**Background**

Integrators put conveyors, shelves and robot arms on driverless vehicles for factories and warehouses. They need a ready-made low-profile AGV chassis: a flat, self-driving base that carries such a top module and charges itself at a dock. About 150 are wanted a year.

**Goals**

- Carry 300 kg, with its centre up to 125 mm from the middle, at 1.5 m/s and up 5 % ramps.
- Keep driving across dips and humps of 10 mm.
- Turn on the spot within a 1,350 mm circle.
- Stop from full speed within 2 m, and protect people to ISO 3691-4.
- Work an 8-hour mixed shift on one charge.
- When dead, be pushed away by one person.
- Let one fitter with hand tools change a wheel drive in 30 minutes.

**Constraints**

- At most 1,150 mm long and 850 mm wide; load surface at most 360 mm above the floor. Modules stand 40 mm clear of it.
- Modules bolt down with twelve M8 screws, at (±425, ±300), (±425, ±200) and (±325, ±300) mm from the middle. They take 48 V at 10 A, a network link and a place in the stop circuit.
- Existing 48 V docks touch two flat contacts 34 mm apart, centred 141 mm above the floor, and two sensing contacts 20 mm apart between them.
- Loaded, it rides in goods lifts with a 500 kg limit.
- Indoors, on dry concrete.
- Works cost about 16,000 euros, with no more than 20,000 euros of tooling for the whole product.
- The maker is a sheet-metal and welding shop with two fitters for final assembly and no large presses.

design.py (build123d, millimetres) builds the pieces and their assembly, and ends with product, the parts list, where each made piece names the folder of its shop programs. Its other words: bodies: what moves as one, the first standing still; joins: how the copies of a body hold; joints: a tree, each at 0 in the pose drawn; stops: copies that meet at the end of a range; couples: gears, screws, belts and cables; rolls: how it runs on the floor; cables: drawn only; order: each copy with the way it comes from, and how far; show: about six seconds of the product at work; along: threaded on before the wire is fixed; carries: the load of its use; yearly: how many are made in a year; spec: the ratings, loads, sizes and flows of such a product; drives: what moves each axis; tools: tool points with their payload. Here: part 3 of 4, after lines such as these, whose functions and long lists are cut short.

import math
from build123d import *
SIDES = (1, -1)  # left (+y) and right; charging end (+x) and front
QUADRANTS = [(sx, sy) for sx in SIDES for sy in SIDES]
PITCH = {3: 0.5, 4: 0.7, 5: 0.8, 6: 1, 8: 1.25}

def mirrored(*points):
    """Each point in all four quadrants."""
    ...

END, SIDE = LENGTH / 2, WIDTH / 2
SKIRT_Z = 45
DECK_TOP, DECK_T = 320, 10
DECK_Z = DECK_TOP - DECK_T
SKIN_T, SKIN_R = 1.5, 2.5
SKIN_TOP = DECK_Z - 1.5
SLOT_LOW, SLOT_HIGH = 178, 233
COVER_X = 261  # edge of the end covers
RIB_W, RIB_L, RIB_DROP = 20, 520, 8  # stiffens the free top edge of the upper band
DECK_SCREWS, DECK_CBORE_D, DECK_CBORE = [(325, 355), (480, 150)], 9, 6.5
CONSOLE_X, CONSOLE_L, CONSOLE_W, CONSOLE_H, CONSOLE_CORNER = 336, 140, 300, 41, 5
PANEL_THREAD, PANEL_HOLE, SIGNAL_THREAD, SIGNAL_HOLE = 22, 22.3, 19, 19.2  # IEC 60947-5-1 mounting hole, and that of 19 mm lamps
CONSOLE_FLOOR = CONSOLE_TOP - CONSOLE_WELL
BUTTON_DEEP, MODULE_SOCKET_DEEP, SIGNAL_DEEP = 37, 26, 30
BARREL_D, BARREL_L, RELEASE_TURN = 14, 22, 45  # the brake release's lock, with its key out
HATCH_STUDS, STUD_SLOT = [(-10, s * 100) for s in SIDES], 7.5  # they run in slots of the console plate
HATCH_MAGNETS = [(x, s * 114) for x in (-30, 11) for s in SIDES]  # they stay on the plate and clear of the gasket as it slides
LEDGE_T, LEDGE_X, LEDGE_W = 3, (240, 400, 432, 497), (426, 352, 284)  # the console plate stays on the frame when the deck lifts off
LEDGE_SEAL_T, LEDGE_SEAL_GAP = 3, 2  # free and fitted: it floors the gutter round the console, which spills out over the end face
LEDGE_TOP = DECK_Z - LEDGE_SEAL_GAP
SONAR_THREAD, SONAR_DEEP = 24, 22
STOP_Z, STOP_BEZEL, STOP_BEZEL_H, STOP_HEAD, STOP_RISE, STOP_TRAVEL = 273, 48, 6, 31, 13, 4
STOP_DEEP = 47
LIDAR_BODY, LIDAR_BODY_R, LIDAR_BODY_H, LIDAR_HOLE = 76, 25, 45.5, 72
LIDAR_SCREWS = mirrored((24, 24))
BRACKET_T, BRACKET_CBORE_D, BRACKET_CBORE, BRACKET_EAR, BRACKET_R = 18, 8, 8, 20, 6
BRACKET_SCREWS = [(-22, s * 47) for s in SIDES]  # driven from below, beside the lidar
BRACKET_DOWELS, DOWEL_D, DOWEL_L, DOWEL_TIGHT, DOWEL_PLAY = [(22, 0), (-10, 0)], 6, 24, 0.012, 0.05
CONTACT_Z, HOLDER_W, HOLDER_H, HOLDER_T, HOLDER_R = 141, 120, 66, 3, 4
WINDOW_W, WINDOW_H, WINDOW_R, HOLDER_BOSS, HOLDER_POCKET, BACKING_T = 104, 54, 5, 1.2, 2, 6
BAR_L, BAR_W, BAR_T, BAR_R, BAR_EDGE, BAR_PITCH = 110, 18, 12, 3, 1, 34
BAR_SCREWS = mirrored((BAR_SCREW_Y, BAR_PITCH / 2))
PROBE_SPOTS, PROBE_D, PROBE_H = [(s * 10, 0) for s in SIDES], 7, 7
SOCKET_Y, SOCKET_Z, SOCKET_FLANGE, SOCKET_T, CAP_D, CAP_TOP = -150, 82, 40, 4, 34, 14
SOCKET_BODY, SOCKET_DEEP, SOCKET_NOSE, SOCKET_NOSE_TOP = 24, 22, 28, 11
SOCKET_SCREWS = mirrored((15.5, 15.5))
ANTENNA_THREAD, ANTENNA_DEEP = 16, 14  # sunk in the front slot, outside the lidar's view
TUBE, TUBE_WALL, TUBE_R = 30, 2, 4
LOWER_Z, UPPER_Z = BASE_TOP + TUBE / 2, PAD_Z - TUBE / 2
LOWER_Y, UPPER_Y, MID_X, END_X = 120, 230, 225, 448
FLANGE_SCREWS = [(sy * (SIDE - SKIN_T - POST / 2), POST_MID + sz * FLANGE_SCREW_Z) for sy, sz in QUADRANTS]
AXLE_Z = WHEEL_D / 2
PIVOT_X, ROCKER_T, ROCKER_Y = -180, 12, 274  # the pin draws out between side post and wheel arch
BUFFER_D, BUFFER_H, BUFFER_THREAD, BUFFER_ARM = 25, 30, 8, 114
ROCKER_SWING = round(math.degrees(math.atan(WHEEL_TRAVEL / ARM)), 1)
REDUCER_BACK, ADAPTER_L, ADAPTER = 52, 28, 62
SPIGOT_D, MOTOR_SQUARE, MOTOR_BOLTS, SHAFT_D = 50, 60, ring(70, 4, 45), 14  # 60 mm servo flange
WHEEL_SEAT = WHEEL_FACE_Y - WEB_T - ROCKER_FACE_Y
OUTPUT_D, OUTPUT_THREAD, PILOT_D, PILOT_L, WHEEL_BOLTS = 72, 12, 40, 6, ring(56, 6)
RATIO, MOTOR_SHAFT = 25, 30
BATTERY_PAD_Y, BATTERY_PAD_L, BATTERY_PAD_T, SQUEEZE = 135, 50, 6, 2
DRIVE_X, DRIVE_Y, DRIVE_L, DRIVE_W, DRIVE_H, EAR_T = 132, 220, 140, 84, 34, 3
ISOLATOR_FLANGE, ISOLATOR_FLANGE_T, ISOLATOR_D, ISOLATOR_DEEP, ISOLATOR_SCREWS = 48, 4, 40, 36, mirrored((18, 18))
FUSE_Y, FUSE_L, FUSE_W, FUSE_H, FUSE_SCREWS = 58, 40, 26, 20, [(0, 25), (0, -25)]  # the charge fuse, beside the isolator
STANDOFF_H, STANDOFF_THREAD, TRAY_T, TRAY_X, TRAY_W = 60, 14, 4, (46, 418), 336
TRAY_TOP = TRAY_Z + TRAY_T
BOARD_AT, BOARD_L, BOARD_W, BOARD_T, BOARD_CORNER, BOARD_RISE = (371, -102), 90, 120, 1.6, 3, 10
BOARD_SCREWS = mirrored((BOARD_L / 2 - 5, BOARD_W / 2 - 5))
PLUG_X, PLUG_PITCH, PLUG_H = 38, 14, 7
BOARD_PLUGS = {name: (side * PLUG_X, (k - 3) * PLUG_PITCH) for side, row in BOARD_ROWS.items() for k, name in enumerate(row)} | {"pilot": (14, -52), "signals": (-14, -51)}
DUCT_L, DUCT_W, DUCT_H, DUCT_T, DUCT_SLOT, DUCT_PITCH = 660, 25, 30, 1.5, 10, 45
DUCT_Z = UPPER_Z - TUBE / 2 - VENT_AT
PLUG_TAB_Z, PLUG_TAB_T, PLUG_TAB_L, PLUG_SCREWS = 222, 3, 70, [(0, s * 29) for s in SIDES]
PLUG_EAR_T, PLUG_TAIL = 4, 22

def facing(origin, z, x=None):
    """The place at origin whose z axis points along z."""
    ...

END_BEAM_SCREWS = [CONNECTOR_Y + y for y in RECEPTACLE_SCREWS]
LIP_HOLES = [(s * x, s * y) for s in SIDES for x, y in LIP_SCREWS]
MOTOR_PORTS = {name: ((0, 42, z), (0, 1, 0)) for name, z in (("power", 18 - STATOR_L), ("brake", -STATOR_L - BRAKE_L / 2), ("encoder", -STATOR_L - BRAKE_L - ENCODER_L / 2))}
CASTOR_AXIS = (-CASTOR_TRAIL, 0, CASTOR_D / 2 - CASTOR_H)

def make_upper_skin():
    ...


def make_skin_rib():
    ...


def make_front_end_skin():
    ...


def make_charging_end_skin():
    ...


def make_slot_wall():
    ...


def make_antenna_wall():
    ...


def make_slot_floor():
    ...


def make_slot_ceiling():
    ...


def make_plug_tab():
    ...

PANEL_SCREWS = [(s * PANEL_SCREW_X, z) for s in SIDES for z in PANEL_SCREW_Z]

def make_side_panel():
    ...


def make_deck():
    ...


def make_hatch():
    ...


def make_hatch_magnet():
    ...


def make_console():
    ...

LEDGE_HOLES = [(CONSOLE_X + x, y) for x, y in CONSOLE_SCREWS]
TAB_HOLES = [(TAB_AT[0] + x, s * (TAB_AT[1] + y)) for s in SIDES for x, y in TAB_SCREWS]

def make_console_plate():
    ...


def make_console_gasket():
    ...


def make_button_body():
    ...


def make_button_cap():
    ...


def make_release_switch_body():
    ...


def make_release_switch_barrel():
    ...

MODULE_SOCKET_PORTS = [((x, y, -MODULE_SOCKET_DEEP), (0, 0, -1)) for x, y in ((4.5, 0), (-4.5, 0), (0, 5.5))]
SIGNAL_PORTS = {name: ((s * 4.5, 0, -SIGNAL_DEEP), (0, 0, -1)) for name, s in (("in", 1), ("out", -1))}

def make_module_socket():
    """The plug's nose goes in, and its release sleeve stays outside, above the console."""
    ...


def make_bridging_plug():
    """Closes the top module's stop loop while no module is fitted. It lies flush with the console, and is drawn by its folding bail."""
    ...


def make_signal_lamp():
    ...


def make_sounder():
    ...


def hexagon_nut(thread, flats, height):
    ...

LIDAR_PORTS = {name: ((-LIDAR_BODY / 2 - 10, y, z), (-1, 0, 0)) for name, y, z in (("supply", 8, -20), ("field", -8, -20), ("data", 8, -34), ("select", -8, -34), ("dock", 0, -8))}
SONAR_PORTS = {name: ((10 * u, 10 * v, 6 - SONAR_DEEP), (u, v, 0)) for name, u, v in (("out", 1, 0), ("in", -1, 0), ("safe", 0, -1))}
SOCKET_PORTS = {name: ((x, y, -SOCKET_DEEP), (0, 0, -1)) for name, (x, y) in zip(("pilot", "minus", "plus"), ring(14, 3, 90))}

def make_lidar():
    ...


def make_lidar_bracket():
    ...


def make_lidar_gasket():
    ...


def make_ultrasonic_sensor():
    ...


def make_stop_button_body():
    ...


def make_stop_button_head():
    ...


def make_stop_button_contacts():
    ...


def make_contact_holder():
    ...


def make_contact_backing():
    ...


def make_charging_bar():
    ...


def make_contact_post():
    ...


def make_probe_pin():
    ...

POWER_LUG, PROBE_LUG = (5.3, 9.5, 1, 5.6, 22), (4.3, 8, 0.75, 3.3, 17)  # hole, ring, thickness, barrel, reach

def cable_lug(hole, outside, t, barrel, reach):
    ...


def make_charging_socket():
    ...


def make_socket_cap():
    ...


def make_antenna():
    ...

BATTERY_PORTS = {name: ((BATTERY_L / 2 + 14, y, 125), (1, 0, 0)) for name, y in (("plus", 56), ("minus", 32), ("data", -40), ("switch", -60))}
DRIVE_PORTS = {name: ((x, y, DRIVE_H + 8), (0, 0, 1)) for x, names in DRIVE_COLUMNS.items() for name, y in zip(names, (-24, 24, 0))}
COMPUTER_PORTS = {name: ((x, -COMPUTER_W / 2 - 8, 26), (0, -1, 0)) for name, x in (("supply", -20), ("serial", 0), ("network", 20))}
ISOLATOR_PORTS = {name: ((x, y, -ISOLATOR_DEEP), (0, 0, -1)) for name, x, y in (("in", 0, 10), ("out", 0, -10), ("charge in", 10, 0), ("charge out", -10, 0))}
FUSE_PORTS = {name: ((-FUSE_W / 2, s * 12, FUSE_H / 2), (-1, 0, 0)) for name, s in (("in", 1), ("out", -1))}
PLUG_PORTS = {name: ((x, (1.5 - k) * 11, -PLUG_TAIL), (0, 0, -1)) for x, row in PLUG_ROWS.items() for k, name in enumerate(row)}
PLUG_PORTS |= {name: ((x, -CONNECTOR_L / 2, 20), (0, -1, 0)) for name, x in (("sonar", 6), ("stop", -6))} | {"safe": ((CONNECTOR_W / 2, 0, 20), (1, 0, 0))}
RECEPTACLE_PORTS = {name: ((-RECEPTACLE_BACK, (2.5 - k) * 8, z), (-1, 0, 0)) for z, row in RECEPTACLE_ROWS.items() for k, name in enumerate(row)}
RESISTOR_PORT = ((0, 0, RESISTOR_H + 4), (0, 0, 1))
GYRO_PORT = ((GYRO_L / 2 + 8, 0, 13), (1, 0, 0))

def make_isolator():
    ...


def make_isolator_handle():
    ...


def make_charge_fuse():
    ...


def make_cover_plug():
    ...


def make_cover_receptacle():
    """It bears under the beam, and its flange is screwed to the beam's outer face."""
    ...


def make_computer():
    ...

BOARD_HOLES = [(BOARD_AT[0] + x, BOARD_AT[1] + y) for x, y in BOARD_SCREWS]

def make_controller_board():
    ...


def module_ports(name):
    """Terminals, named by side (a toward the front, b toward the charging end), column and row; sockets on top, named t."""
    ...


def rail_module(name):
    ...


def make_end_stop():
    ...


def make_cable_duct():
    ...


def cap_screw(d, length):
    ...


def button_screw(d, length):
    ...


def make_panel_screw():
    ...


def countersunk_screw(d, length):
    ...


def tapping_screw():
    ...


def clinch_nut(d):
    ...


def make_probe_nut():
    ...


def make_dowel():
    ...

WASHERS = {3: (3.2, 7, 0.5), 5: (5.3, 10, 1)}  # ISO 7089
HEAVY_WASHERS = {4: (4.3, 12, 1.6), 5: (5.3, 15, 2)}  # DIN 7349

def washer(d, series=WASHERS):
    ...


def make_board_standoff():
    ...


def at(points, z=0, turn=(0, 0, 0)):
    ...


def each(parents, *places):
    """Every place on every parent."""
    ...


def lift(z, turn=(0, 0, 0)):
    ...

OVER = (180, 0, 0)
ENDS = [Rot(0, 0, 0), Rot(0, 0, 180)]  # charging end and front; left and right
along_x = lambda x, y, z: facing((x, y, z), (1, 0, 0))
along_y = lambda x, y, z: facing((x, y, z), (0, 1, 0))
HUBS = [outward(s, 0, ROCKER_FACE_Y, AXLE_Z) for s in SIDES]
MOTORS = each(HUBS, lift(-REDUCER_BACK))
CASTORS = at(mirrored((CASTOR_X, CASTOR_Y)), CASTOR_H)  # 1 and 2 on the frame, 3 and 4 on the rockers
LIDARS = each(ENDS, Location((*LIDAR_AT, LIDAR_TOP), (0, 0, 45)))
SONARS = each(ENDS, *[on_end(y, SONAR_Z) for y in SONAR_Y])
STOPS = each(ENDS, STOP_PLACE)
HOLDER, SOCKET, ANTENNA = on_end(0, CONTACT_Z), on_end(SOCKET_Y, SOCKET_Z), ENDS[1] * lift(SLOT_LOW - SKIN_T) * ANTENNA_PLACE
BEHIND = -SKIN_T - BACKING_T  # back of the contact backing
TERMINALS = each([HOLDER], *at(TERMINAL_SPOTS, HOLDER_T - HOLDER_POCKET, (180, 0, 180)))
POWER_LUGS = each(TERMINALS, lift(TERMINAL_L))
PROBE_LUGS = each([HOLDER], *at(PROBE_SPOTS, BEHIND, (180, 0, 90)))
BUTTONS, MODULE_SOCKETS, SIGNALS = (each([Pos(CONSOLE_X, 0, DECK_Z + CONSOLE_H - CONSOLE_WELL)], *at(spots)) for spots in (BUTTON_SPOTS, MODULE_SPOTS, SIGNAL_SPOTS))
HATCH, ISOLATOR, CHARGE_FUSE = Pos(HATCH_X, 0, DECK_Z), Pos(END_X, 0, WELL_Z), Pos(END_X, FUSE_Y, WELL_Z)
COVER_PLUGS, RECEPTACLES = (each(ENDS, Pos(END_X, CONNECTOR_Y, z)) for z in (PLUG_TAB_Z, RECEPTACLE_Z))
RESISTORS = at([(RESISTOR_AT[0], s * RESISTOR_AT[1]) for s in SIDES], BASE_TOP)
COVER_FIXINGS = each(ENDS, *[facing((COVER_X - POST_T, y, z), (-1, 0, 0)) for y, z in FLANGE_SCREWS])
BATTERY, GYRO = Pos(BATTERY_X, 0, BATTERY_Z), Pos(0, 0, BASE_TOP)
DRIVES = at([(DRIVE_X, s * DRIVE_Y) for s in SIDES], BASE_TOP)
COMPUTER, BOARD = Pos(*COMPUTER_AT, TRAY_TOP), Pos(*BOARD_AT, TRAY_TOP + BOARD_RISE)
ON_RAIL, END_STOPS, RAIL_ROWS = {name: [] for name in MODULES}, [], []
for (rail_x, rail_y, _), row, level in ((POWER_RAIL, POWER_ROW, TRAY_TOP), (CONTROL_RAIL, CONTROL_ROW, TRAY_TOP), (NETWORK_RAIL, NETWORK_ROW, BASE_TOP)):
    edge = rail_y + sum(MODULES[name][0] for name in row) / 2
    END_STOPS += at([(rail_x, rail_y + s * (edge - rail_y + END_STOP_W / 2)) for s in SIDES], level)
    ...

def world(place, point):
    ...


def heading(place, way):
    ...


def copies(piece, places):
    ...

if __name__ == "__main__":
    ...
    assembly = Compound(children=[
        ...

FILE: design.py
        *copies(rail_module("Main fuse"), ON_RAIL["Main fuse"]),  # Main fuse
        *copies(rail_module("Distribution block"), ON_RAIL["Distribution block"]),  # Distribution block
        *copies(rail_module("Contactor"), ON_RAIL["Contactor"]),  # Contactor
        *copies(rail_module("Precharge relay"), ON_RAIL["Precharge relay"]),  # Precharge relay
        *copies(rail_module("Charge diode"), ON_RAIL["Charge diode"]),  # Charge diode
        *copies(rail_module("Module fuse"), ON_RAIL["Module fuse"]),  # Module fuse
        *copies(rail_module("Control fuse"), ON_RAIL["Control fuse"]),  # Control fuse
        *copies(rail_module("Converter 24 V"), ON_RAIL["Converter 24 V"]),  # Converter 24 V
        *copies(rail_module("Converter 12 V"), ON_RAIL["Converter 12 V"]),  # Converter 12 V
        *copies(rail_module("Safety relay"), ON_RAIL["Safety relay"]),  # Safety relay
        *copies(rail_module("Speed monitor"), ON_RAIL["Speed monitor"]),  # Speed monitor
        *copies(rail_module("Brake relay"), ON_RAIL["Brake relay"]),  # Brake relay
        *copies(rail_module("Release battery"), ON_RAIL["Release battery"]),  # Release battery
        *copies(rail_module("Network switch"), ON_RAIL["Network switch"]),  # Network switch
        *copies(rail_module("Wireless client"), ON_RAIL["Wireless client"]),  # Wireless client
        *copies(make_end_stop(), END_STOPS),  # End stop
        ISOLATOR * make_isolator(),  # Isolator-1
        ISOLATOR * make_isolator_handle(),  # Isolator handle-1
        *copies(cap_screw(4, 8), each([ISOLATOR], *at(ISOLATOR_SCREWS, ISOLATOR_FLANGE_T))),  # Isolator screw
        CHARGE_FUSE * make_charge_fuse(),  # Charge fuse-1
        *copies(cap_screw(4, 8), each([CHARGE_FUSE], *at(FUSE_SCREWS, EAR_T))),  # Fuse screw
        *copies(make_cover_receptacle(), RECEPTACLES),  # Cover receptacle
        *copies(tapping_screw(), each(ENDS, *[along_x(END_X + TUBE / 2 + EAR_T, y, UPPER_Z) for y in END_BEAM_SCREWS])),  # Receptacle screw
        COMPUTER * make_computer(),  # Computer-1
        *copies(make_board_standoff(), at(BOARD_HOLES, TRAY_TOP)),  # Board standoff
        BOARD * make_controller_board(),  # Controller board-1
        *copies(button_screw(3, 6), each([BOARD], *at(BOARD_SCREWS, BOARD_T))),  # Board screw
        *copies(make_cable_duct(), each(ENDS, Pos(0, UPPER_Y - (TUBE + DUCT_W) / 2, DUCT_Z))),  # Cable duct
        *copies(tapping_screw(), [facing((x, y, DUCT_Z), (0, -y, 0)) for x, y in mirrored((MID_X, UPPER_Y - TUBE / 2 - DUCT_T))]),  # Duct screw
        ENDS[0] * make_charging_end_skin(),  # Charging end skin-1
        ENDS[1] * make_front_end_skin(),  # Front end skin-1
        *copies(make_upper_skin(), ENDS),  # Upper skin
        *copies(make_slot_floor(), each(ENDS, lift(SLOT_LOW - SKIN_T))),  # Slot floor
        ENDS[0] * lift(SLOT_LOW - SKIN_T) * make_slot_wall(),  # Slot wall-1
        ENDS[1] * lift(SLOT_LOW - SKIN_T) * make_antenna_wall(),  # Antenna wall-1
        *copies(make_skin_rib(), each(ENDS, Pos(END - SKIN_T, 0, SKIN_TOP - RIB_DROP - SKIN_T))),  # Skin rib
        *copies(make_slot_ceiling(), each(ENDS, lift(SLOT_HIGH))),  # Slot ceiling
        *copies(make_plug_tab(), each(COVER_PLUGS, lift(-PLUG_TAB_T))),  # Plug tab
        *copies(make_cover_plug(), COVER_PLUGS),  # Cover plug
        *copies(cap_screw(4, 8), each(COVER_PLUGS, *at(PLUG_SCREWS, PLUG_EAR_T))),  # Plug screw
        *copies(clinch_nut(5), each(ENDS, *[along_x(COVER_X + SKIN_T, y, z) for y, z in FLANGE_SCREWS])),  # Clinch nut
        *copies(washer(5, HEAVY_WASHERS), COVER_FIXINGS),  # Cover washer
        *copies(cap_screw(5, 10), each(COVER_FIXINGS, lift(HEAVY_WASHERS[5][2]))),  # Cover screw
        *copies(washer(4, HEAVY_WASHERS), at(LIP_HOLES, SKIRT_Z, OVER)),  # Lip washer
        *copies(button_screw(4, 8), at(LIP_HOLES, SKIRT_Z - HEAVY_WASHERS[4][2], OVER)),  # Lip screw
        *copies(make_ultrasonic_sensor(), SONARS),  # Ultrasonic sensor
        *copies(hexagon_nut(SONAR_THREAD, 30, 5), each(SONARS, lift(-SKIN_T, OVER))),  # Sensor nut
        *copies(make_stop_button_body(), STOPS),  # Stop button body
        *copies(make_stop_button_head(), STOPS),  # Stop button head
        *copies(make_stop_button_contacts(), STOPS),  # Stop button contacts
        *copies(hexagon_nut(PANEL_THREAD, 27, 6), each(STOPS, lift(-SKIN_T, OVER))),  # Stop button nut
        *copies(make_lidar_gasket(), each(LIDARS, lift(SQUEEZE - LIDAR_BODY_H, OVER))),  # Lidar gasket
        *copies(make_lidar(), LIDARS),  # Lidar
        *copies(make_lidar_bracket(), LIDARS),  # Lidar bracket
        *copies(cap_screw(4, 16), each(LIDARS, *at(LIDAR_SCREWS, BRACKET_T - BRACKET_CBORE))),  # Lidar screw
        *copies(make_dowel(), each(LIDARS, *at(BRACKET_DOWELS))),  # Dowel

        *copies(cap_screw(6, 25), each(LIDARS, *at(BRACKET_SCREWS, 0, OVER))),  # Bracket screw
        HOLDER * make_contact_holder(),  # Contact holder-1
        HOLDER * lift(BEHIND) * make_contact_backing(),  # Contact backing-1
        *copies(make_charging_bar(), each([HOLDER], *at([(0, s * BAR_PITCH / 2) for s in SIDES], HOLDER_T - HOLDER_POCKET))),  # Charging bar
        *copies(washer(5), each([HOLDER], *at(BAR_SCREWS, BEHIND, OVER))),  # Bar washer
        *copies(cap_screw(5, 16), each([HOLDER], *at(BAR_SCREWS, BEHIND - WASHERS[5][2], OVER))),  # Bar screw
        *copies(make_contact_post(), TERMINALS),  # Contact post
        *copies(cable_lug(*POWER_LUG), POWER_LUGS),  # Power lug
        *copies(cap_screw(5, 25), each(POWER_LUGS, lift(POWER_LUG[2]))),  # Lug screw
        *copies(make_probe_pin(), each([HOLDER], *at(PROBE_SPOTS, HOLDER_T))),  # Probe pin
        *copies(cable_lug(*PROBE_LUG), PROBE_LUGS),  # Probe lug
        *copies(make_probe_nut(), each(PROBE_LUGS, lift(PROBE_LUG[2]))),  # Probe nut
        SOCKET * make_charging_socket(),  # Charging socket-1
        SOCKET * make_socket_cap(),  # Socket cap-1
        *copies(washer(3), each([SOCKET], *at(SOCKET_SCREWS, -SKIN_T, OVER))),  # Socket washer
        *copies(button_screw(3, 5), each([SOCKET], *at(SOCKET_SCREWS, -SKIN_T - WASHERS[3][2], OVER))),  # Socket screw
        ANTENNA * make_antenna(),  # Antenna-1
        ANTENNA * lift(-SKIN_T, OVER) * hexagon_nut(ANTENNA_THREAD, 22, 5),  # Antenna nut-1
        Pos(0, 0, DECK_Z) * make_deck(),  # Deck-1
        HATCH * make_hatch(),  # Hatch-1
        *copies(make_hatch_magnet(), each([HATCH], *at(HATCH_MAGNETS, -LEDGE_SEAL_GAP))),  # Hatch magnet
        *copies(cap_screw(4, 6), each([HATCH], *at(HATCH_STUDS, 0, OVER))),  # Hatch stud
        Pos(CONSOLE_X, 0, DECK_Z) * make_console(),  # Console-1
        Pos(0, 0, LEDGE_TOP - LEDGE_T) * make_console_plate(),  # Console plate-1
        Pos(0, 0, LEDGE_TOP) * make_console_gasket(),  # Console gasket-1
        *copies(button_screw(4, 10), at(LEDGE_HOLES, LEDGE_TOP - LEDGE_T, OVER)),  # Console screw
        *copies(countersunk_screw(4, 6), at(TAB_HOLES, LEDGE_TOP - 0.02)),  # Tab screw
        *copies(make_button_body(), BUTTONS[:3]),  # Push button body
        *copies(make_button_cap(), BUTTONS[:3]),  # Push button cap
        BUTTONS[3] * make_release_switch_body(),  # Release switch body-1
        BUTTONS[3] * make_release_switch_barrel(),  # Release switch barrel-1
        *copies(make_module_socket(), MODULE_SOCKETS),  # Module socket
        MODULE_SOCKETS[1] * make_bridging_plug(),  # Bridging plug-1
        *copies(hexagon_nut(PANEL_THREAD, 25, 3), each(BUTTONS + MODULE_SOCKETS, lift(-CONSOLE_FLOOR, OVER))),  # Panel nut
        SIGNALS[0] * make_sounder(),  # Sounder-1
        *copies(make_signal_lamp(), SIGNALS[1:]),  # Signal lamp
        *copies(hexagon_nut(SIGNAL_THREAD, 22, 3), each(SIGNALS, lift(-CONSOLE_FLOOR, OVER))),  # Signal nut
        *copies(cap_screw(5, 12), at(mirrored(*DECK_SCREWS), DECK_TOP - DECK_CBORE)),  # Deck screw
        *copies(make_side_panel(), each(ENDS, Pos(0, SIDE, 0))),  # Side panel
        *copies(make_panel_screw(), each(ENDS, *[along_y(x, SIDE, z) for x, z in PANEL_SCREWS])),  # Panel screw
    ])


# ================================================================ Harness
BEND = 3.6  # bend radius in cable diameters
PORTS = {}


def connect(name, place, ports, body="frame"):
    for label, (point, way) in ports.items():
        PORTS[f"{name} {label}".strip()] = body, Vector(world(place, point)), Vector(heading(place, way))


def behind(depth):
    return (0, 0, -depth), (0, 0, -1)


for name, places in ON_RAIL.items():
    for k, place in enumerate(places, 1):
        connect(f"{name}-{k}", place, module_ports(name))
for k, (hand, end) in enumerate((("left", "rear"), ("right", "front"))):
    connect(f"{hand} motor", MOTORS[k], MOTOR_PORTS, f"{hand} rocker")
    connect(f"{hand} drive", DRIVES[k], DRIVE_PORTS)
    connect(f"{hand} resistor", RESISTORS[k], {"": RESISTOR_PORT})
    connect(f"{end} lidar", LIDARS[k], LIDAR_PORTS)
    connect(f"{end} stop", STOPS[k], {"": behind(STOP_DEEP)})
    connect(f"{end} plug", COVER_PLUGS[k], PLUG_PORTS)
    connect(f"{end} receptacle", RECEPTACLES[k], RECEPTACLE_PORTS)
    connect(f"bar {('plus', 'minus')[k]}", POWER_LUGS[k], {"": ((POWER_LUG[4], 0, POWER_LUG[3] / 2), (1, 0, 0))})
    connect(f"probe {k + 1}", PROBE_LUGS[k], {"": ((PROBE_LUG[4], 0, PROBE_LUG[3] / 2), (1, 0, 0))})
BUTTON_NAMES = ("start button", "reset button", "power button")
for name, place in zip((*BUTTON_NAMES, "release switch"), BUTTONS):
    connect(name, place, {"": behind(BUTTON_DEEP)})
for k, place in enumerate(SONARS, 1):
    connect(f"sonar {k}", place, SONAR_PORTS)
for names, place in zip((("plus", "minus"), ("signals", "stop", "release"), ("network",)), MODULE_SOCKETS):
    connect("module", place, dict(zip(names, MODULE_SOCKET_PORTS)))
for name, place in zip(("sounder", "travel lamp", "fault lamp"), SIGNALS):
    connect(name, place, SIGNAL_PORTS)
connect("isolator", ISOLATOR, ISOLATOR_PORTS)
connect("charge fuse", CHARGE_FUSE, FUSE_PORTS)
connect("battery", BATTERY, BATTERY_PORTS)
connect("computer", COMPUTER, COMPUTER_PORTS)
connect("gyroscope", GYRO, {"": GYRO_PORT})
connect("socket", SOCKET, SOCKET_PORTS)
connect("antenna", ANTENNA, {"": behind(ANTENNA_DEEP)})
connect("board", BOARD, {name: ((x, y, BOARD_T + PLUG_H), (0, 0, 1)) for name, (x, y) in BOARD_PLUGS.items()})


def corners(d, start, end, way):
    """The corners of a cable's way. Each move runs along one axis to a coordinate, or to that of the far end if it names none; moves joined by + make one slant."""
    (_, a, out), (_, b, back) = PORTS[start], PORTS[end]
    here, there = list(a + out * BEND * d), list(b + back * BEND * d)
    points = [a, Vector(here)]
    for leg in way.split():
        for move in leg.split("+"):
            axis = "xyz".index(move[0])
            here[axis] = float(move[1:] or there[axis])
        points.append(Vector(here))
    points += [Vector(there), b]
    points = [p for p, q in zip(points, points[1:]) if (q - p).length > 0.1] + [b]
    return [a, *[q for p, q, r in zip(points, points[1:], points[2:]) if abs((q - p).normalized().dot((r - q).normalized())) < 0.999], b]


def cable(kind, start, end, way=""):
    """A cable from port to port, with its corners rounded. The first bend moves with the first port, and the free span after it takes up a rocker's swing."""
    d, finish = kind
    points, (body, a, out), (_, b, back) = corners(d, start, end, way), PORTS[start], PORTS[end]
    stations = [(body, a, out)]
    for p, q, r in zip(points, points[1:], points[2:]):
        u, v = (q - p).normalized(), (r - q).normalized()
        half = math.acos(u.dot(v)) / 2
        lead, cut = BEND * d * math.tan(half), BEND * d * (1 / math.cos(half) - 1)
        stations += [(body, q - u * lead, u), (body, q + (v - u).normalized() * cut, (u + v).normalized()), (body, q + v * lead, v)]
        body = "frame"
    stations.append((body, b, -back))
    stations = [s for s, t in zip(stations, stations[1:]) if (t[1] - s[1]).length > 1] + stations[-1:]
    return {"d": d, "finish": finish, "through": [[on, list(point), list(along)] for on, point, along in stations]}


PLUS, MINUS = (4.6, "red plastic"), (4.6, "blue plastic")  # 6 mm2
LIGHT_PLUS, LIGHT_MINUS = (3.2, "red plastic"), (3.2, "blue plastic")  # 1.5 mm2
PAIR, SAFETY = (5, "black plastic"), (4.5, "yellow plastic")  # 2 x 0.75 mm2; 4 x 0.34 or 8 x 0.14 mm2
SIX_CORE = (5, "yellow plastic")  # 6 x 0.25 mm2: a stop button's three contacts, or an ultrasonic sensor's supply, RS-485 and two safe channels
SIGNAL, SINGLE = (4, "grey plastic"), (1.6, "white plastic")  # 4 x 0.25 mm2; 0.25 mm2: only these reach the board, whose plugs take 0.33 mm2
ETHERNET, COAXIAL, RESISTOR_LEAD = (5, "green plastic"), (3, "black plastic"), (6, "white plastic")  # the last 2 x 1.5 mm2
MOTOR_POWER, MOTOR_BRAKE, MOTOR_ENCODER = (7.5, "orange plastic"), (4.5, "black plastic"), (6, "green plastic")  # 4 x 1.5 mm2, screened; 2 x 0.5 mm2; 4 screened pairs

# Supply rails
#   48 V, 4 A cruising and 40 A peak: battery, main fuse 40 A, first pole of the isolator under the hatch, distribution block 1. The power button wakes the battery and shuts it down.
#   48 V drives, 2 x 20 A peak in the motors: block 1, one pole of contactors 1 and 2 in series, both servo drives. Contactor 2 closes 0.5 s after
#     contactor 1 and the precharge relay, whose 22 ohm let 2.6 A into the drives. Above 59 V each drive feeds its own brake resistor, 1.1 kW at most.
#   48 V top module, 10 A: block 1, module fuse, the other pole of contactors 1 and 2, supply socket. The module switches on when the board tells it to.
#   48 V from the dock, 30 A: bars, contactor 3, first input of the charge diode. The board closes the contactor when a dock bridges the probe pins,
#     and reads its mirror contact before it drives off.
#   48 V from a hand charger, 30 A: touch-proof socket, second input of the charge diode, so that it charges a flat battery too. Its pilot contact tells the board to stand still.
#   48 V charge, 30 A: charge diode, charge fuse 40 A, second pole of the isolator, block 1. The diode keeps the battery off bars and socket.
#     With the isolator off, block 1 has neither battery nor charger, so the 24 V die and contactor 3 drops.
#   24 V, 2.8 of 4 A, on the battery's minus: control fuse, converter, block 2; for safety relay, board, network, lidars, release battery,
#     and the drives' logic, encoders and brake outputs, which thus stay alive through every stop.
#   24 V brake release, 0.6 A: release battery, brake relay, both brakes, so that a dead vehicle can be pushed. The relay's coil lies in series with the
#     release switch, which springs back when its key is let go, the third contact of each stop button, the third pair of the top module's stop loop,
#     and the second mirror contact of contactor 1. It frees the brakes only while the key is held and the drives have no supply, and any stop button closes them again.
#   12 V, 2.5 A: control fuse, converter, computer.
# Each motor and its encoder hang on their own servo drive, and its brake through the brake relay; the board commands the drives over CAN, which the gyroscope shares.
# The board reads battery and ultrasonic sensors over RS-485, and talks to the computer over a serial line. Lidars, computer and wireless client share Ethernet.
# It sounds the sounder for 2 s before each start and flashes the travel lamp; the fault lamp asks for a reset.
# All leads of an end cover pass through its plug and receptacle, so none ties it to the frame; with a cover off, the stop circuit is open.
# Stop circuit
#   Both stop buttons, the top module's stop loop, both lidars' fields and both rows of ultrasonic sensors reach the safety relay in two channels.
#   Without a module the bridging plug closes that loop. The two channels of a row begin at its first sensor's 24 V and run through all four in series.
#   The speed monitor reads both encoders through the drives, and picks the lidars' fields by speed and direction: 1.8 m ahead at 1.5 m/s, 0.2 m at 0.3 m/s,
#     and the swept circle for a turn. Each lidar also checks the coded contour of a dock or station, and tells the monitor on its second pair of safe outputs.
#     Only while that contour stands whole within 180 of the end, and under 0.1 m/s, do the fields follow it and the sensors of that end go mute.
#   On any stop the motors brake at 1 m/s2, watched by the speed monitor. At standstill the torque goes off and the spring brakes close; they only brake if that ramp fails.
#   A stop button or a fault then also drops contactors 1 and 2, and needs the reset button; a broken field leaves them closed.
#   The slot leaves each lidar 237 degrees. The ultrasonic sensors guard its shadow along the end, up to 141 deep: their beams, 120 degrees wide, meet 54 ahead of them.
#     No sensor sees the shadow along the side, up to 250 deep, so the monitor holds a turn on the spot to 0.3 m/s at the corners, after the sounder's warning.
#     None sees what lies under the scan plane, 216 above the floor: the site must keep its lanes clear of that.
# A cable of several cores is drawn to one terminal of its device, and the ties that hold the cables to ducts and tubes are left out
WIRES = [
    # Battery and drives
    (PLUS, "battery plus", "Main fuse-1 a11", "x36 z y x"),
    (PLUS, "Main fuse-1 b11", "isolator in", "x174 z210 y x z"),
    (PLUS, "isolator out", "Distribution block-1 b42", "z186 x y z"),
    (MINUS, "battery minus", "Distribution block-1 a12", "x0 y-30 z y x"),
    (PLUS, "Distribution block-1 a32", "Contactor-1 a12", "z186 y z"),
    (PLUS, "Contactor-1 b12", "Contactor-2 b12", "y"),
    (PLUS, "Contactor-2 a12", "left drive plus", "y162 x y z"),
    (PLUS, "Contactor-2 a13", "right drive plus", "x36 y-210 x y z"),
    (MINUS, "Distribution block-1 b11", "left drive minus", "x168 z84 x216 y z120 x z"),
    (MINUS, "Distribution block-1 b21", "right drive minus", "x174 z180 x216 y-210 x y z"),
    (LIGHT_PLUS, "Contactor-2 b11", "Precharge relay-1 b11", "y"),
    (LIGHT_PLUS, "Precharge relay-1 a11", "Contactor-2 a11", "y"),
    (RESISTOR_LEAD, "left drive resistor", "left resistor", "z150 y x222 z102 x z"),
    (RESISTOR_LEAD, "right drive resistor", "right resistor", "x246 y x z"),
    # Top module
    (LIGHT_PLUS, "Distribution block-1 b41", "Module fuse-1 b11", "z114 y0 z162 y z"),
    (LIGHT_PLUS, "Module fuse-1 a11", "Contactor-1 a21", "x42 y x"),
    (LIGHT_PLUS, "Contactor-1 b23", "Contactor-2 b23", "y"),
    (LIGHT_PLUS, "Contactor-2 a22", "module plus", "z300 x y z"),
    (LIGHT_MINUS, "Distribution block-1 b12", "module minus", "x168 z300 y30 x y z"),
    # Charging
    (PLUS, "rear receptacle bar plus", "Contactor-3 b22", "x336 z x174 y x"),
    (PLUS, "Contactor-3 a21", "Charge diode-1 a11", "x42 y x"),
    (PLUS, "rear receptacle hand plus", "Charge diode-1 a12", "x408 z210 x y z"),
    (PLUS, "Charge diode-1 b11", "charge fuse in", "x174 z y x"),
    (PLUS, "charge fuse out", "isolator charge in", "x414 z x y"),
    (PLUS, "isolator charge out", "Distribution block-1 b32", "z216 x180 y36 z y x"),
    (MINUS, "rear receptacle bar minus", "Contactor-3 b12", "x330 y x174 z x"),
    (MINUS, "Contactor-3 a12", "Distribution block-1 a22", "y"),
    (MINUS, "rear receptacle hand minus", "Distribution block-1 b22", "x372 y z198 x z"),
    # 24 V and 12 V
    (PAIR, "Distribution block-1 a41", "Control fuse-1 a11", "x36 y x"),
    (PAIR, "Distribution block-1 a31", "Control fuse-1 a21", "x36 z174 y z x"),
    (PAIR, "Control fuse-1 b11", "Converter 24 V-1 a11", "x180 z174 y-54 z y x"),
    (PAIR, "Control fuse-1 b21", "Converter 12 V-1 a11", "x192 y-180 x156 y x"),
    (PAIR, "Converter 24 V-1 b11", "Distribution block-2 b31", "y"),
    (PAIR, "Converter 12 V-1 b11", "computer supply", "x z180 y-90 z y"),
    (PAIR, "Distribution block-2 b11", "Safety relay-1 b41", "x330 y x"),
    (SIGNAL, "Distribution block-2 b42", "board supply", "x z"),
    (PAIR, "Distribution block-2 a42", "Network switch-1 b11", "z192 y-114 z228 y-198 x-288 y z x"),
    (PAIR, "Network switch-1 a11", "Wireless client-1 a11", "x-426 y54 z114 y z x"),
    (PAIR, "Distribution block-2 b12", "rear lidar supply", "x318 y78 z216 x282 y186 z x360 y x"),
    (PAIR, "Distribution block-2 a32", "front lidar supply", "z204 x0 z y-204 x y"),
    (PAIR, "Distribution block-2 a12", "left drive logic", "z102 x y186 z138 y z"),
    (PAIR, "Distribution block-2 a41", "right drive logic", "x186 z84 y-24 z120 y-156 x y z"),
    (PAIR, "Distribution block-2 a21", "Release battery-1 a11", "x180 y x"),
    # Stop circuit
    (SAFETY, "Safety relay-1 a32", "Contactor-1 t1", "z210 y150 x y z"),
    (SAFETY, "Safety relay-1 a42", "Contactor-2 t1", "z y x"),
    (SAFETY, "Safety relay-1 a41", "Precharge relay-1 t1", "x168 z210 y x z"),
    (SAFETY, "Safety relay-1 a11", "left drive stop", "x168 y186 z90 y z126 x z"),
    (SAFETY, "Safety relay-1 a31", "right drive stop", "x168 z186 x y z"),
    (SAFETY, "Safety relay-1 b32", "rear receptacle stop", "x312 z198 x402 y z x"),
    (SAFETY, "Safety relay-1 a12", "front receptacle stop", "x156 z192 x-6 z228 y198 x-396 y z x"),
    (SAFETY, "Safety relay-1 b22", "reset button", "x312 z258 y-12 x y z"),
    (SAFETY, "Safety relay-1 b31", "module stop", "x318 z174 x y z"),
    (SAFETY, "Safety relay-1 b11", "rear lidar field", "x318 z174 x y240 z y"),
    (SAFETY, "Safety relay-1 a22", "front lidar field", "x186 z204 y168 z294 y-204 z258 x z222 y-240 z y"),
    (SAFETY, "Safety relay-1 b12", "rear receptacle safe", "x312 z x390 y x"),
    (SAFETY, "Safety relay-1 a21", "front receptacle safe", "x180 z258 y210 x-336 z222 y z x"),
    (SIGNAL, "Safety relay-1 b21", "board monitor", "x318 z174 x y z"),
    (SAFETY, "Safety relay-1 b42", "Brake relay-1 b12", "y"),
    (SAFETY, "left drive speed", "Speed monitor-1 a11", "z126 x96 z174 x138 y x180 z x"),
    (SAFETY, "right drive speed", "Speed monitor-1 a12", "z192 x168 y-120 x134 y x186 z x"),
    (SAFETY, "Speed monitor-1 b11", "rear lidar select", "x318 z258 y126 x360 y x324 z294 x378 z x"),
    (SAFETY, "Speed monitor-1 b12", "front lidar select", "z x270 y-204 x-372 z216 x y z"),
    (SAFETY, "Speed monitor-1 t2", "rear lidar dock", "z240 y126 x336 y z x"),
    (SAFETY, "Speed monitor-1 t1", "front lidar dock", "z264 y48 z228 y-210 x y z"),
    # Motors and brakes
    (MOTOR_POWER, "left motor power", "left drive power", "z198 y252 x y z"),
    (MOTOR_POWER, "right motor power", "right drive power", "x y z"),
    (MOTOR_ENCODER, "left motor encoder", "left drive encoder", "z228 y x132 z144 x z"),
    (MOTOR_ENCODER, "right motor encoder", "right drive encoder", "z210 y x43 z162 x z"),
    (MOTOR_BRAKE, "left motor brake", "Brake relay-1 a12", "z198 x186 z y x"),
    (MOTOR_BRAKE, "right motor brake", "Brake relay-1 a22", "z198 x186 z y x"),
    (MOTOR_BRAKE, "left drive brake", "Brake relay-1 a11", "z180 x138 y x z"),
    (MOTOR_BRAKE, "right drive brake", "Brake relay-1 a21", "z180 x138 y x z"),
    # Brake release
    (PAIR, "Release battery-1 b11", "Brake relay-1 b21", "x324 y54 z174 y6 z y x"),
    (SIGNAL, "Brake relay-1 b22", "release switch", "x z252 y z"),
    (SIGNAL, "Brake relay-1 b11", "rear receptacle release", "x324 z y x"),
    (SIGNAL, "Brake relay-1 t2", "front receptacle release", "z276 y204 z246 x-408 z294 y z x"),
    (SIGNAL, "Brake relay-1 t3", "module release", "z210 y24 x y z"),
    (SIGNAL, "Brake relay-1 t1", "Contactor-1 t2", "z216 x y z"),
    # Signals
    (SIGNAL, "battery switch", "power button", "x y z"),
    (SINGLE, "board pilot", "rear receptacle pilot", "z252 y-180 z y x"),
    (SINGLE, "board probe 1", "rear receptacle probe 1", "z138 x432 z x y"),
    (SINGLE, "board probe 2", "rear receptacle probe 2", "z174 x396 y z x"),
    (SIGNAL, "board coil", "Contactor-3 t1", "z150 y-30 z y-60 x y"),
    (SIGNAL, "board left drive", "left drive can", "x300 y210 x y z"),
    (SIGNAL, "board right drive", "right drive can", "x300 y x z"),
    (SIGNAL, "board gyroscope", "gyroscope", "z186 x192 z150 y-54 z102 x48 y z x"),
    (SIGNAL, "board battery", "battery data", "z y-54 x-6 y-6 x-36 y x"),
    (SIGNAL, "board computer", "computer serial", "z174 x z y"),
    (SIGNAL, "board start", "start button", "z162 y x z"),
    (SIGNAL, "board module", "module signals", "z180 y z300 x z"),
    (SIGNAL, "board signals", "sounder in", "z300 x y z"),
    (SIGNAL, "sounder out", "travel lamp in", "z294 x276 y x z"),
    (SIGNAL, "travel lamp out", "fault lamp in", "x276 y x"),
    (SIGNAL, "board rear sonar", "rear receptacle sonar", "z294 y z x"),
    (SIGNAL, "board front sonar", "front receptacle sonar", "z162 x300 y162 x270 z y210 x-336 y x"),
    # Network
    (ETHERNET, "Network switch-1 t1", "front lidar data", "y-54 z294 y-210 x-354 z x y"),
    (ETHERNET, "Network switch-1 t2", "Wireless client-1 t2", "z x-414 y54 x y"),
    (ETHERNET, "Network switch-1 t3", "module network", "z246 y198 x y z"),
    (ETHERNET, "Network switch-1 t4", "rear lidar data", "z252 y198 x330 z294 x366 z y x"),
    (ETHERNET, "Network switch-1 t5", "computer network", "z228 y-204 x222 z180 y-12 x z y"),
    (COAXIAL, "Wireless client-1 t1", "front receptacle antenna", "z228 y z x"),
    # On the end covers
    (PLUS, "bar plus", "rear plug bar plus", "y+z136"),
    (MINUS, "bar minus", "rear plug bar minus", "y x"),
    (PLUS, "socket plus", "rear plug hand plus", "z144"),
    (MINUS, "socket minus", "rear plug hand minus", "z108"),
    (SINGLE, "socket pilot", "rear plug pilot", "x y-162 z156 y-186 z174"),
    (SINGLE, "probe 1", "rear plug probe 1", "z108 y z174 x z"),
    (SINGLE, "probe 2", "rear plug probe 2", "z114 y z174 x z"),
    (COAXIAL, "antenna", "front plug antenna", "z168 x-480 y x z"),
    *[(SIX_CORE, f"{end} stop", f"{end} plug stop") for end in ("rear", "front")],
    *[(SIGNAL, f"sonar {k} in", f"{end} plug sonar", "z x") for k, end in ((1, "rear"), (5, "front"))],
    *[(SIX_CORE, f"sonar {k} out", f"sonar {k + 1} in") for k in (1, 2, 3, 5, 6, 7)],
    *[(SAFETY, f"sonar {k} safe", f"{end} plug safe", "z y") for k, end in ((4, "rear"), (8, "front"))],
]
CABLES = [cable(*wire) for wire in WIRES]


# ================================================================ Product
def n(name, *numbers):
    return [f"{name}-{k}" for k in numbers]


def run(name, first, last):
    return n(name, *range(first, last + 1))


def share(name, count, k):
    """The copies of the k-th side, end or castor, which has count of them."""
    return run(name, count * (k - 1) + 1, count * k)


def made(name, material, finish, **more):
    return {name: {"folder": name.lower().replace(" ", "_"), "material": material, "finish": finish, **more}}


def unit(name, material, finish, grams, *threads):
    return {"bought": name, "material": material, "finish": finish, "grams": grams, **({"threads": list(threads)} if threads else {})}


def thread(male, d, start, end, pitch=None, x=0, y=0):
    return {"male": male, "d": d, "pitch": pitch or PITCH[d], "from": [x, y, start], "to": [x, y, end]}


def tapped(points, d, start, end):
    return [thread(False, d, start, end, x=x, y=y) for x, y in points]


def put(names, way=None, travel=40):
    return {"put": names, **({"from": list(way), "travel": travel} if way else {})}


def one_by_one(names, way, travel=40):
    return [put([name], way, travel) for name in names]


STEEL, STRONG_STEEL, SHEET, ALUMINIUM = "mild steel S235", "structural steel S355", "steel DC01", "aluminium 6061-T6"
WHITE, FRAME_GREY = "white paint", "#8d9296 paint"
MOTOR = "brushless servo motor 48 V 400 W, 60 mm flange, 1.27 N m, 3000 rpm, with 24 V spring brake 2 N m and 2500-line safety encoder"
REDUCER = "planetary wheel reducer 90 mm, two stages, 25:1, 100 N m, sealed, output flange on taper roller bearings for 5 kN, keyed input hub"
CASTOR = "twin-wheel swivel castor 100 mm, two treads 28 wide, polyurethane 92 Shore A, plate 100 x 90, 400 kg"
STOP = "emergency stop button 22 mm, 31 mm head in a 48 mm bezel, twist release, 3 NC"
BUTTON = "panel push button 22 mm, momentary, flush, 5 A, lit 24 V"
RELEASE = "panel key switch 22 mm, flush, 2 positions, spring return, key free at rest only, 1 NO 5 A"
SWITCH = "battery isolator switch, 2 poles, 100 A 60 V DC, sealed, flange 48 x 48, lockable handle"
BUFFER = "rubber stop buffer 25 x 30, one tapped hole M6"
CHARGE_SOCKET = "flanged charging socket 60 V 30 A, 3 touch-proof poles, with screw cap"
SONAR = "safety ultrasonic range sensor 24 V 0.5 W, M24, beam 120 x 60 degrees, RS-485, two chained safe outputs"
CONNECTOR_POLES = "4 poles 40 A 60 V, 16 signal poles and 1 coaxial"
ANTENNA_UNIT = "wireless puck antenna 2.4 and 5 GHz, M16"
FRAME_PIECES = ["Base plate", "Lower rail", "Cross tube", "Outrigger", "Column", "Castor stool", "Payload post", "Upper rail", "End beam", "Beam stub", "Middle beam", "Deck bearer", "Isolator bracket", "Buffer tab", "Console tab", "Side post", "Lidar pad", "Corner pad", "Pivot lug", "Rocker stop", "Battery tray"]

PIECES = {}
for name in FRAME_PIECES + ["Pivot boss", "Castor pad"]:
    PIECES |= made(name, STEEL, FRAME_GREY)
for name in ("Charging end skin", "Front end skin", "Upper skin", "Skin rib", "Side panel"):
    PIECES |= made(name, STRONG_STEEL, WHITE)
for name in ("Slot floor", "Slot wall", "Antenna wall", "Slot ceiling"):
    PIECES |= made(name, SHEET, WHITE)
for name in ("Deck", "Hatch", "Console"):
    PIECES |= made(name, ALUMINIUM, WHITE)
for name, material, finish in (
    ("Rocker", STRONG_STEEL, FRAME_GREY),
    ("Wheel arch", SHEET, FRAME_GREY),
    ("Console plate", STEEL, WHITE),
    ("Plug tab", STEEL, WHITE),
    ("Console gasket", "foam", "white foam"),  # closed cells
    ("Pivot pin", "alloy steel 42CrMo4", "blackened steel"),
    ("Keeper plate", STEEL, "zinc steel"),
    ("Wheel centre", ALUMINIUM, "#2a2a2a paint"),
    ("Tyre", "rubber NR", "black rubber"),  # solid elastic rubber of 75 Shore A, vulcanised to the primed rim
    ("Battery strap", STEEL, "zinc steel"),
    ("Battery pad", "foam", "black foam"),
    ("Electronics tray", "aluminium 5052-H32", "aluminium"),
    ("Controller board", "FR4", "green"),
    ("Lidar bracket", ALUMINIUM, "anodised aluminium"),
    ("Lidar gasket", "foam", "black foam"),
    ("Contact holder", "acetal (POM)", "#e4e4e4 plastic"),
    ("Contact backing", "acetal (POM)", "#e4e4e4 plastic"),
    ("Charging bar", "copper", "copper"),
    ("Contact post", "copper", "copper"),
    ("Probe pin", "copper", "copper"),
):
    PIECES |= made(name, material, finish)
PIECES |= {name: {"bought": size} for name, size in {
    "Keeper screw": "ISO4762 M6x12", "Castor screw": "ISO4762 M8x16", "Reducer screw": "ISO4762 M5x16", "Motor screw": "ISO4762 M5x16",
    "Buffer screw": "ISO4762 M6x16", "Wheel screw": "ISO4762 M6x16", "Strap screw": "ISO4762 M4x8", "Device screw": "ISO4762 M4x8",
    "Base screw": "ISO7380 M6x10", "Tray screw": "ISO7380 M6x10", "Rail screw": "ISO7380 M4x6", "Board screw": "ISO7380 M3x6", "Duct screw": "TAPPING 4.2x9.5",
    "Clinch nut": "CLINCH M5", "Post nut": "CLINCH M6", "Cover screw": "ISO4762 M5x10", "Lip screw": "ISO7380 M4x8", "Lidar screw": "ISO4762 M4x16",
    "Bracket screw": "ISO4762 M6x25", "Bar washer": "ISO7089 M5", "Bar screw": "ISO4762 M5x16", "Lug screw": "ISO4762 M5x25", "Probe nut": "ISO10511 M4",
    "Socket washer": "ISO7089 M3", "Socket screw": "ISO7380 M3x5", "Console screw": "ISO7380 M4x10", "Tab screw": "ISO10642 M4x6", "Deck screw": "ISO4762 M5x12",
    "Dowel": "ISO2338 6x24", "Isolator screw": "ISO4762 M4x8", "Hatch stud": "ISO4762 M4x6", "Hatch magnet": "MAGNET 10x5",
    "Fuse screw": "ISO4762 M4x8", "Plug screw": "ISO4762 M4x8", "Receptacle screw": "TAPPING 4.2x9.5",
}.items()}
PIECES |= {
    "Panel screw": unit("flanged button head screw ISO 7380-2 M6 x 10, black", "steel", "blackened steel", 4, thread(True, 6, 0, -10)),
    "Cover washer": unit("heavy plain washer DIN 7349, 5.3 x 15 x 2, zinc steel", "zinc steel", "zinc steel", 2.4),
    "Lip washer": unit("heavy plain washer DIN 7349, 4.3 x 12 x 1.6, zinc steel", "zinc steel", "zinc steel", 1.2),
    "Pivot shim": unit("shim ring 20 x 28 x 1, steel, DIN 988", "steel strip, cold rolled", "steel", 2.4),
    "Buffer plate": unit(BUFFER, "zinc steel", "zinc steel", 9, thread(False, 6, 0, BUFFER_THREAD)),
    "Buffer": unit(BUFFER, "rubber", "black rubber", 14),
    "Pivot bush": unit("flanged sintered bush 20 x 26 x 20, flange 32 x 3", "sintered bronze", "bronze", 34),
    "Castor plate": unit(CASTOR, "zinc steel", "zinc steel", 480),
    "Castor fork": unit(CASTOR, "zinc steel", "zinc steel", 470),
    "Castor wheels": unit(CASTOR, "polyurethane", "#3c3c3c plastic", 700),
    "Reducer housing": unit(REDUCER, "steel", "#30343a paint", 1900, *tapped(MOTOR_BOLTS, 5, -REDUCER_BACK, 12 - REDUCER_BACK)),
    "Reducer output": unit(REDUCER, "hardened steel", "steel", 1150, *tapped(WHEEL_BOLTS, 6, WHEEL_SEAT, WHEEL_SEAT - OUTPUT_THREAD)),
    "Reducer input": unit(REDUCER, "hardened steel", "steel", 120),
    "Key": unit("parallel key DIN6885 A 5 x 5 x 25, steel C45", "steel C45", "bright steel", 4.7),
    "Motor stator": unit(MOTOR, "aluminium", "black paint", 900),
    "Motor rotor": unit(MOTOR, "steel", "steel", 380),
    "Motor brake": unit(MOTOR, "steel", "dark grey paint", 420),
    "Motor encoder": unit(MOTOR, "pa6", "black plastic", 80),
    "Battery": unit("lithium iron phosphate battery pack 48 V 30 Ah, 60 A peak, with protection board, thermistor, switch input and RS-485", "steel case", "#24508c paint", 16000),
    "Gyroscope": unit("inertial sensor module 24 V 0.5 W, CAN", "aluminium", "#c8501e paint", 70),
    "Servo drive": unit("servo drive 48 V, 10 A rated, 20 A peak, CANopen, 24 V logic supply, safe torque off, brake chopper, brake and encoder outputs", "aluminium", "black paint", 450),
    "Brake resistor": unit("aluminium-housed brake resistor 3.3 ohm, 500 J a stop", "aluminium", "#b8963c paint", 130),
    "Computer": unit("fanless industrial computer 12 V 25 W", "aluminium", "dark grey paint", 800),
    "Tray standoff": unit("hexagon standoff M6 x 60, female-female, 10 across flats, brass", "brass", "brass", 39, thread(False, 6, 0, STANDOFF_THREAD), thread(False, 6, STANDOFF_H, STANDOFF_H - STANDOFF_THREAD)),
    "Board standoff": unit("male-female hexagon standoff M3 x 10 + 6, 5.5 across flats, brass", "brass", "brass", 2.2, thread(True, 3, 0, -6), thread(False, 3, BOARD_RISE, BOARD_RISE - 6)),
    "Power rail": unit("DIN rail 35 x 7.5, 330 long", "zinc steel", "zinc steel", 115),
    "Control rail": unit("DIN rail 35 x 7.5, 330 long", "zinc steel", "zinc steel", 115),
    "Network rail": unit("DIN rail 35 x 7.5, 100 long", "zinc steel", "zinc steel", 35),
    "End stop": unit("end clamp for DIN rail, clip-on", "pa6", "grey plastic", 8),
    "Main fuse": unit("fuse holder with 14 x 51 fuse 40 A 80 V DC, rail clip", "pa6", "light grey plastic", 110),
    "Isolator": unit(SWITCH, "pa6", "black plastic", 160),
    "Isolator handle": unit(SWITCH, "pa6", "#c81e1e plastic", 12),
    "Precharge relay": unit("precharge relay 60 V DC with 22 ohm resistor, coil 24 V, rail clip", "pa6", "light grey plastic", 120),
    "Charge diode": unit("ideal diode module 60 V 40 A, two inputs, rail clip", "aluminium", "dark grey paint", 160),
    "Charge fuse": unit("covered fuse holder with MIDI fuse 40 A 70 V DC", "pa6", "black plastic", 40),
    "Cover plug": unit(f"blind-mate drawer connector, male, insert floating 2.5 mm each way, {CONNECTOR_POLES}", "PBT", "black plastic", 75),
    "Cover receptacle": unit(f"blind-mate drawer connector, female, touch-proof, angled, {CONNECTOR_POLES}", "PBT", "black plastic", 65),
    "Module fuse": unit("fuse holder with 10 x 38 fuse 10 A 80 V DC, rail clip", "pa6", "light grey plastic", 60),
    "Speed monitor": unit("safe speed monitor for two encoders, 24 V 2 W from the safety relay's bus, two safe dock inputs, field select outputs, rail clip", "pa6", "yellow plastic", 130),
    "Brake relay": unit("relay 24 V, 4 force-guided changeover contacts 6 A, rail clip", "pa6", "light grey plastic", 90),
    "Release battery": unit("buffer battery module 24 V 0.8 Ah, lithium iron phosphate, with charger, fuse, protection board and thermistor, rail clip", "pa6", "dark grey plastic", 380),
    "Distribution block": unit("distribution terminal block 2 poles 100 A, rail clip", "pa6", "#3a6ea5 plastic", 150),
    "Contactor": unit("contactor 2 poles 63 A 60 V DC, coil 24 V 3 W, two mirror contacts, rail clip", "pa6", "light grey plastic", 240),
    "Control fuse": unit("fuse holder 2 poles with 10 x 38 fuses 6 A, rail clip", "pa6", "light grey plastic", 110),
    "Converter 24 V": unit("DC-DC converter 48 V to 24 V 100 W, rail clip", "pa6", "dark grey plastic", 270),
    "Converter 12 V": unit("DC-DC converter 48 V to 12 V 30 W, rail clip", "pa6", "dark grey plastic", 120),
    "Safety relay": unit("configurable safety relay 24 V 3 W, ten inputs of two channels, manual reset, six safe outputs with delays, rail clip", "pa6", "yellow plastic", 380),
    "Network switch": unit("Ethernet switch 5 ports 24 V 3 W, rail clip", "aluminium", "#28405a paint", 200),
    "Wireless client": unit("wireless network client 24 V 5 W, rail clip", "aluminium", "dark grey paint", 220),
    "Cable duct": unit("slotted wiring duct 25 x 30, 660 long", "PVC", "grey plastic", 110),
    "Ultrasonic sensor": unit(SONAR, "PBT", "#d2d2d2 plastic", 22, thread(True, SONAR_THREAD, 0, -10, 1.5)),
    "Sensor nut": unit(SONAR, "PBT", "grey plastic", 3, thread(False, SONAR_THREAD, 0, 5, 1.5)),
    "Stop button body": unit(STOP, "pa6", "#4a4a4a plastic", 16, thread(True, PANEL_THREAD, 0, -13, 1.5)),
    "Stop button head": unit(STOP, "pa6", "#c81e1e plastic", 8),
    "Stop button contacts": unit(STOP, "pa6", "grey plastic", 38),
    "Stop button nut": unit(STOP, "pa6", "grey plastic", 3, thread(False, PANEL_THREAD, 0, 6, 1.5)),
    "Lidar": unit("safety laser scanner 270 degrees 24 V 5 W, Ethernet, contour detection, two pairs of safe outputs, 16 field sets on four select inputs", "aluminium", "#333333 plastic", 350, *tapped(LIDAR_SCREWS, 4, 0, -8)),
    "Power lug": unit("uninsulated cable lug for 6 mm2, hole 5.3", "copper, tinned", "tin", 1.6),
    "Probe lug": unit("uninsulated cable lug for 0.5 mm2, hole 4.3", "copper, tinned", "tin", 0.7),
    "Charging socket": unit(CHARGE_SOCKET, "zinc", "#d0d0d0 paint", 70, thread(True, SOCKET_NOSE, SOCKET_T, SOCKET_NOSE_TOP, 1.5), *tapped(SOCKET_SCREWS, 3, 0, SOCKET_T - 0.4)),
    "Socket cap": unit(CHARGE_SOCKET, "aluminium", "#d0d0d0 paint", 12, thread(False, SOCKET_NOSE, SOCKET_T + 0.5, SOCKET_NOSE_TOP, 1.5)),

    "Antenna": unit(ANTENNA_UNIT, "ABS", "white plastic", 35, thread(True, ANTENNA_THREAD, 0, -ANTENNA_DEEP, 1.5)),
    "Antenna nut": unit(ANTENNA_UNIT, "brass", "nickel", 8, thread(False, ANTENNA_THREAD, 0, 5, 1.5)),
    "Push button body": unit(BUTTON, "stainless steel 304", "#3a3a3a paint", 29, thread(True, PANEL_THREAD, 0, -16, 1)),
    "Push button cap": unit(BUTTON, "stainless steel 304", "#3a3a3a paint", 5),
    "Release switch body": unit(RELEASE, "stainless steel 304", "#3a3a3a paint", 29, thread(True, PANEL_THREAD, 0, -16, 1)),
    "Release switch barrel": unit(RELEASE, "brass", "#3a3a3a paint", 20),
    "Module socket": unit("push-pull panel socket 22 mm, flush, sealed unmated, 60 V 10 A, keyed insert of 4 to 10 poles", "pa6", "black plastic", 14, thread(True, PANEL_THREAD, 0, -12, 1)),
    "Bridging plug": unit("push-pull shorting plug for the 22 mm socket, 10 poles, three pairs bridged, flush, with folding bail", "pa6", "black plastic", 4),
    "Sounder": unit("panel sounder 19 mm, 24 V 0.5 W, 85 dB, sealed", "pa6", "light grey plastic", 14, thread(True, SIGNAL_THREAD, 0, -14, 1)),
    "Signal lamp": unit("sealed panel signal lamp 19 mm, LED, 24 V 0.4 W", "pa6", "light grey plastic", 14, thread(True, SIGNAL_THREAD, 0, -14, 1)),
    "Signal nut": unit("panel nut M19 x 1", "brass", "nickel", 4, thread(False, SIGNAL_THREAD, 0, 3, 1)),
    "Panel nut": unit("panel nut M22 x 1", "brass", "nickel", 5, thread(False, PANEL_THREAD, 0, 3, 1)),
}

# ---------------------------------------------------------------- What moves
X, Y, Z = (1, 0, 0), (0, 1, 0), (0, 0, 1)
NX, NZ = (-1, 0, 0), (0, 0, -1)
HANDS = [(1, "left", 1), (2, "right", -1)]
CASTOR_NAMES = ["rear left", "rear right", "front left", "front right"]
BODIES, JOINTS, COUPLES, LIMITS = {"frame": ["Base plate-1"]}, [], [], []
for k, hand, s in HANDS:
    BODIES[f"{hand} rocker"] = [
        *[f"{name}-{k}" for name in ("Rocker", "Pivot boss", "Castor pad", "Reducer housing", "Motor stator", "Motor brake", "Motor encoder")],
        *share("Pivot bush", 2, k), *share("Reducer screw", 8, k), *share("Motor screw", 4, k),
        f"Castor plate-{k + 2}", *share("Castor screw", 4, k + 2),
    ]
    BODIES[f"{hand} wheel"] = [*[f"{name}-{k}" for name in ("Wheel centre", "Tyre", "Reducer output")], *share("Wheel screw", 6, k)]
    BODIES[f"{hand} rotor"] = [f"Motor rotor-{k}", f"Reducer input-{k}", f"Key-{k}"]
    JOINTS += [
        {"name": f"{hand} rocker", "type": "hinge", "on": "frame", "moves": f"{hand} rocker", "at": [PIVOT_X, s * ROCKER_Y, AXLE_Z], "axis": Y, "range": [-ROCKER_SWING, ROCKER_SWING], "holds_by": "load"},
        {"name": f"{hand} wheel", "type": "hinge", "on": f"{hand} rocker", "moves": f"{hand} wheel", "at": world(HUBS[k - 1], (0, 0, WHEEL_SEAT / 2)), "axis": Y},
        {"name": f"{hand} rotor", "type": "hinge", "on": f"{hand} rocker", "moves": f"{hand} rotor", "at": world(MOTORS[k - 1], (0, 0, 0)), "axis": Y},
    ]
    COUPLES.append({"follows": f"{hand} rotor", "drive": f"{hand} wheel", "ratio": RATIO, "between": [f"Reducer input-{k}", f"Reducer output-{k}"], "unit": True})
    LIMITS += [{"joint": f"{hand} rocker", "at": way * ROCKER_SWING, "between": [f"Rocker-{k}", buffer]} for way, buffer in zip(SIDES, n("Buffer", k, k + 2))]
for k, (name, place, carrier) in enumerate(zip(CASTOR_NAMES, CASTORS, ("frame", "frame", "left rocker", "right rocker")), 1):
    BODIES |= {f"{name} fork": [f"Castor fork-{k}"], f"{name} castor": [f"Castor wheels-{k}"]}
    JOINTS += [
        {"name": f"{name} swivel", "type": "hinge", "on": carrier, "moves": f"{name} fork", "at": world(place, (0, 0, -14)), "axis": Z},
        {"name": f"{name} castor", "type": "hinge", "on": f"{name} fork", "moves": f"{name} castor", "at": world(place, CASTOR_AXIS), "axis": Y},
    ]
for k, name in enumerate(("rear stop", "front stop"), 1):
    BODIES[name] = [f"Stop button head-{k}"]
    JOINTS.append({"name": name, "type": "slide", "on": "frame", "moves": name, "at": world(STOPS[k - 1], (0, 0, STOP_RISE)), "axis": heading(STOPS[k - 1], NZ), "range": [0, STOP_TRAVEL], "holds_by": [f"Stop button head-{k}", f"Stop button body-{k}"]})
BUTTON_PARTS = [(f"Push button cap-{k}", f"Push button body-{k}") for k in (1, 2, 3)]
RELEASE_PARTS = ("Release switch barrel-1", "Release switch body-1")
for name, place, parts in zip(BUTTON_NAMES, BUTTONS, BUTTON_PARTS):
    BODIES[name] = [parts[0]]
    JOINTS.append({"name": name, "type": "slide", "on": "frame", "moves": name, "at": world(place, (0, 0, 2)), "axis": NZ, "range": [0, 3], "holds_by": parts})
BODIES |= {"hatch": ["Hatch-1", *run("Hatch magnet", 1, 4), *n("Hatch stud", 1, 2)], "isolator": ["Isolator handle-1"], "release switch": [RELEASE_PARTS[0]]}
JOINTS += [
    {"name": "hatch", "type": "slide", "on": "frame", "moves": "hatch", "at": world(HATCH, (0, 0, 0)), "axis": Z, "range": [0, 80], "loose": True},
    {"name": "isolator", "type": "hinge", "on": "frame", "moves": "isolator", "at": world(ISOLATOR, (0, 0, 0)), "axis": Z, "range": [0, 90], "holds_by": ["Isolator handle-1", "Isolator-1"]},
    {"name": "release switch", "type": "hinge", "on": "frame", "moves": "release switch", "at": world(BUTTONS[3], (0, 0, 0)), "axis": NZ, "range": [0, RELEASE_TURN], "holds_by": RELEASE_PARTS},
]

# ---------------------------------------------------------------- Joins
WELDS = [("Battery tray-1", rail) for rail in n("Lower rail", 1, 2)] + [("Deck bearer-1", "Middle beam-1")]
WELDS += [(cross, rail) for cross in run("Cross tube", 1, 4) for rail in n("Lower rail", 1, 2)]
WELDS += [(beam, rail) for beam in ("End beam-1", "Middle beam-1") for rail in n("Upper rail", 1, 2)]
for q, (corner_pad, (sx, sy)) in enumerate(zip(("Lidar pad-1", "Corner pad-1", "Corner pad-2", "Lidar pad-2"), QUADRANTS), 1):
    side = SIDES.index(sy) + 1
    beam = f"Beam stub-{side}" if sx > 0 else "End beam-1"
    WELDS += [
        (f"Outrigger-{q}", f"Lower rail-{side}"), (f"Outrigger-{q}", "Base plate-1"), (f"Side post-{q}", "Base plate-1"), (f"Side post-{q}", f"Outrigger-{q}"),
        (f"Column-{q}", f"Outrigger-{q}"), (f"Column-{q}", f"Upper rail-{side}"), (f"Column-{q + 4}", f"Lower rail-{side}"), (f"Column-{q + 4}", beam),
        (corner_pad, f"Upper rail-{side}"), (corner_pad, beam), (corner_pad, f"Side post-{q}"),
    ]
JOINS = [[nut, f"Side post-{q}", "press"] for q in range(1, 5) for nut in share("Post nut", 2, q)]
COVERS = [("Charging end skin-1", "Slot wall-1"), ("Front end skin-1", "Antenna wall-1")]
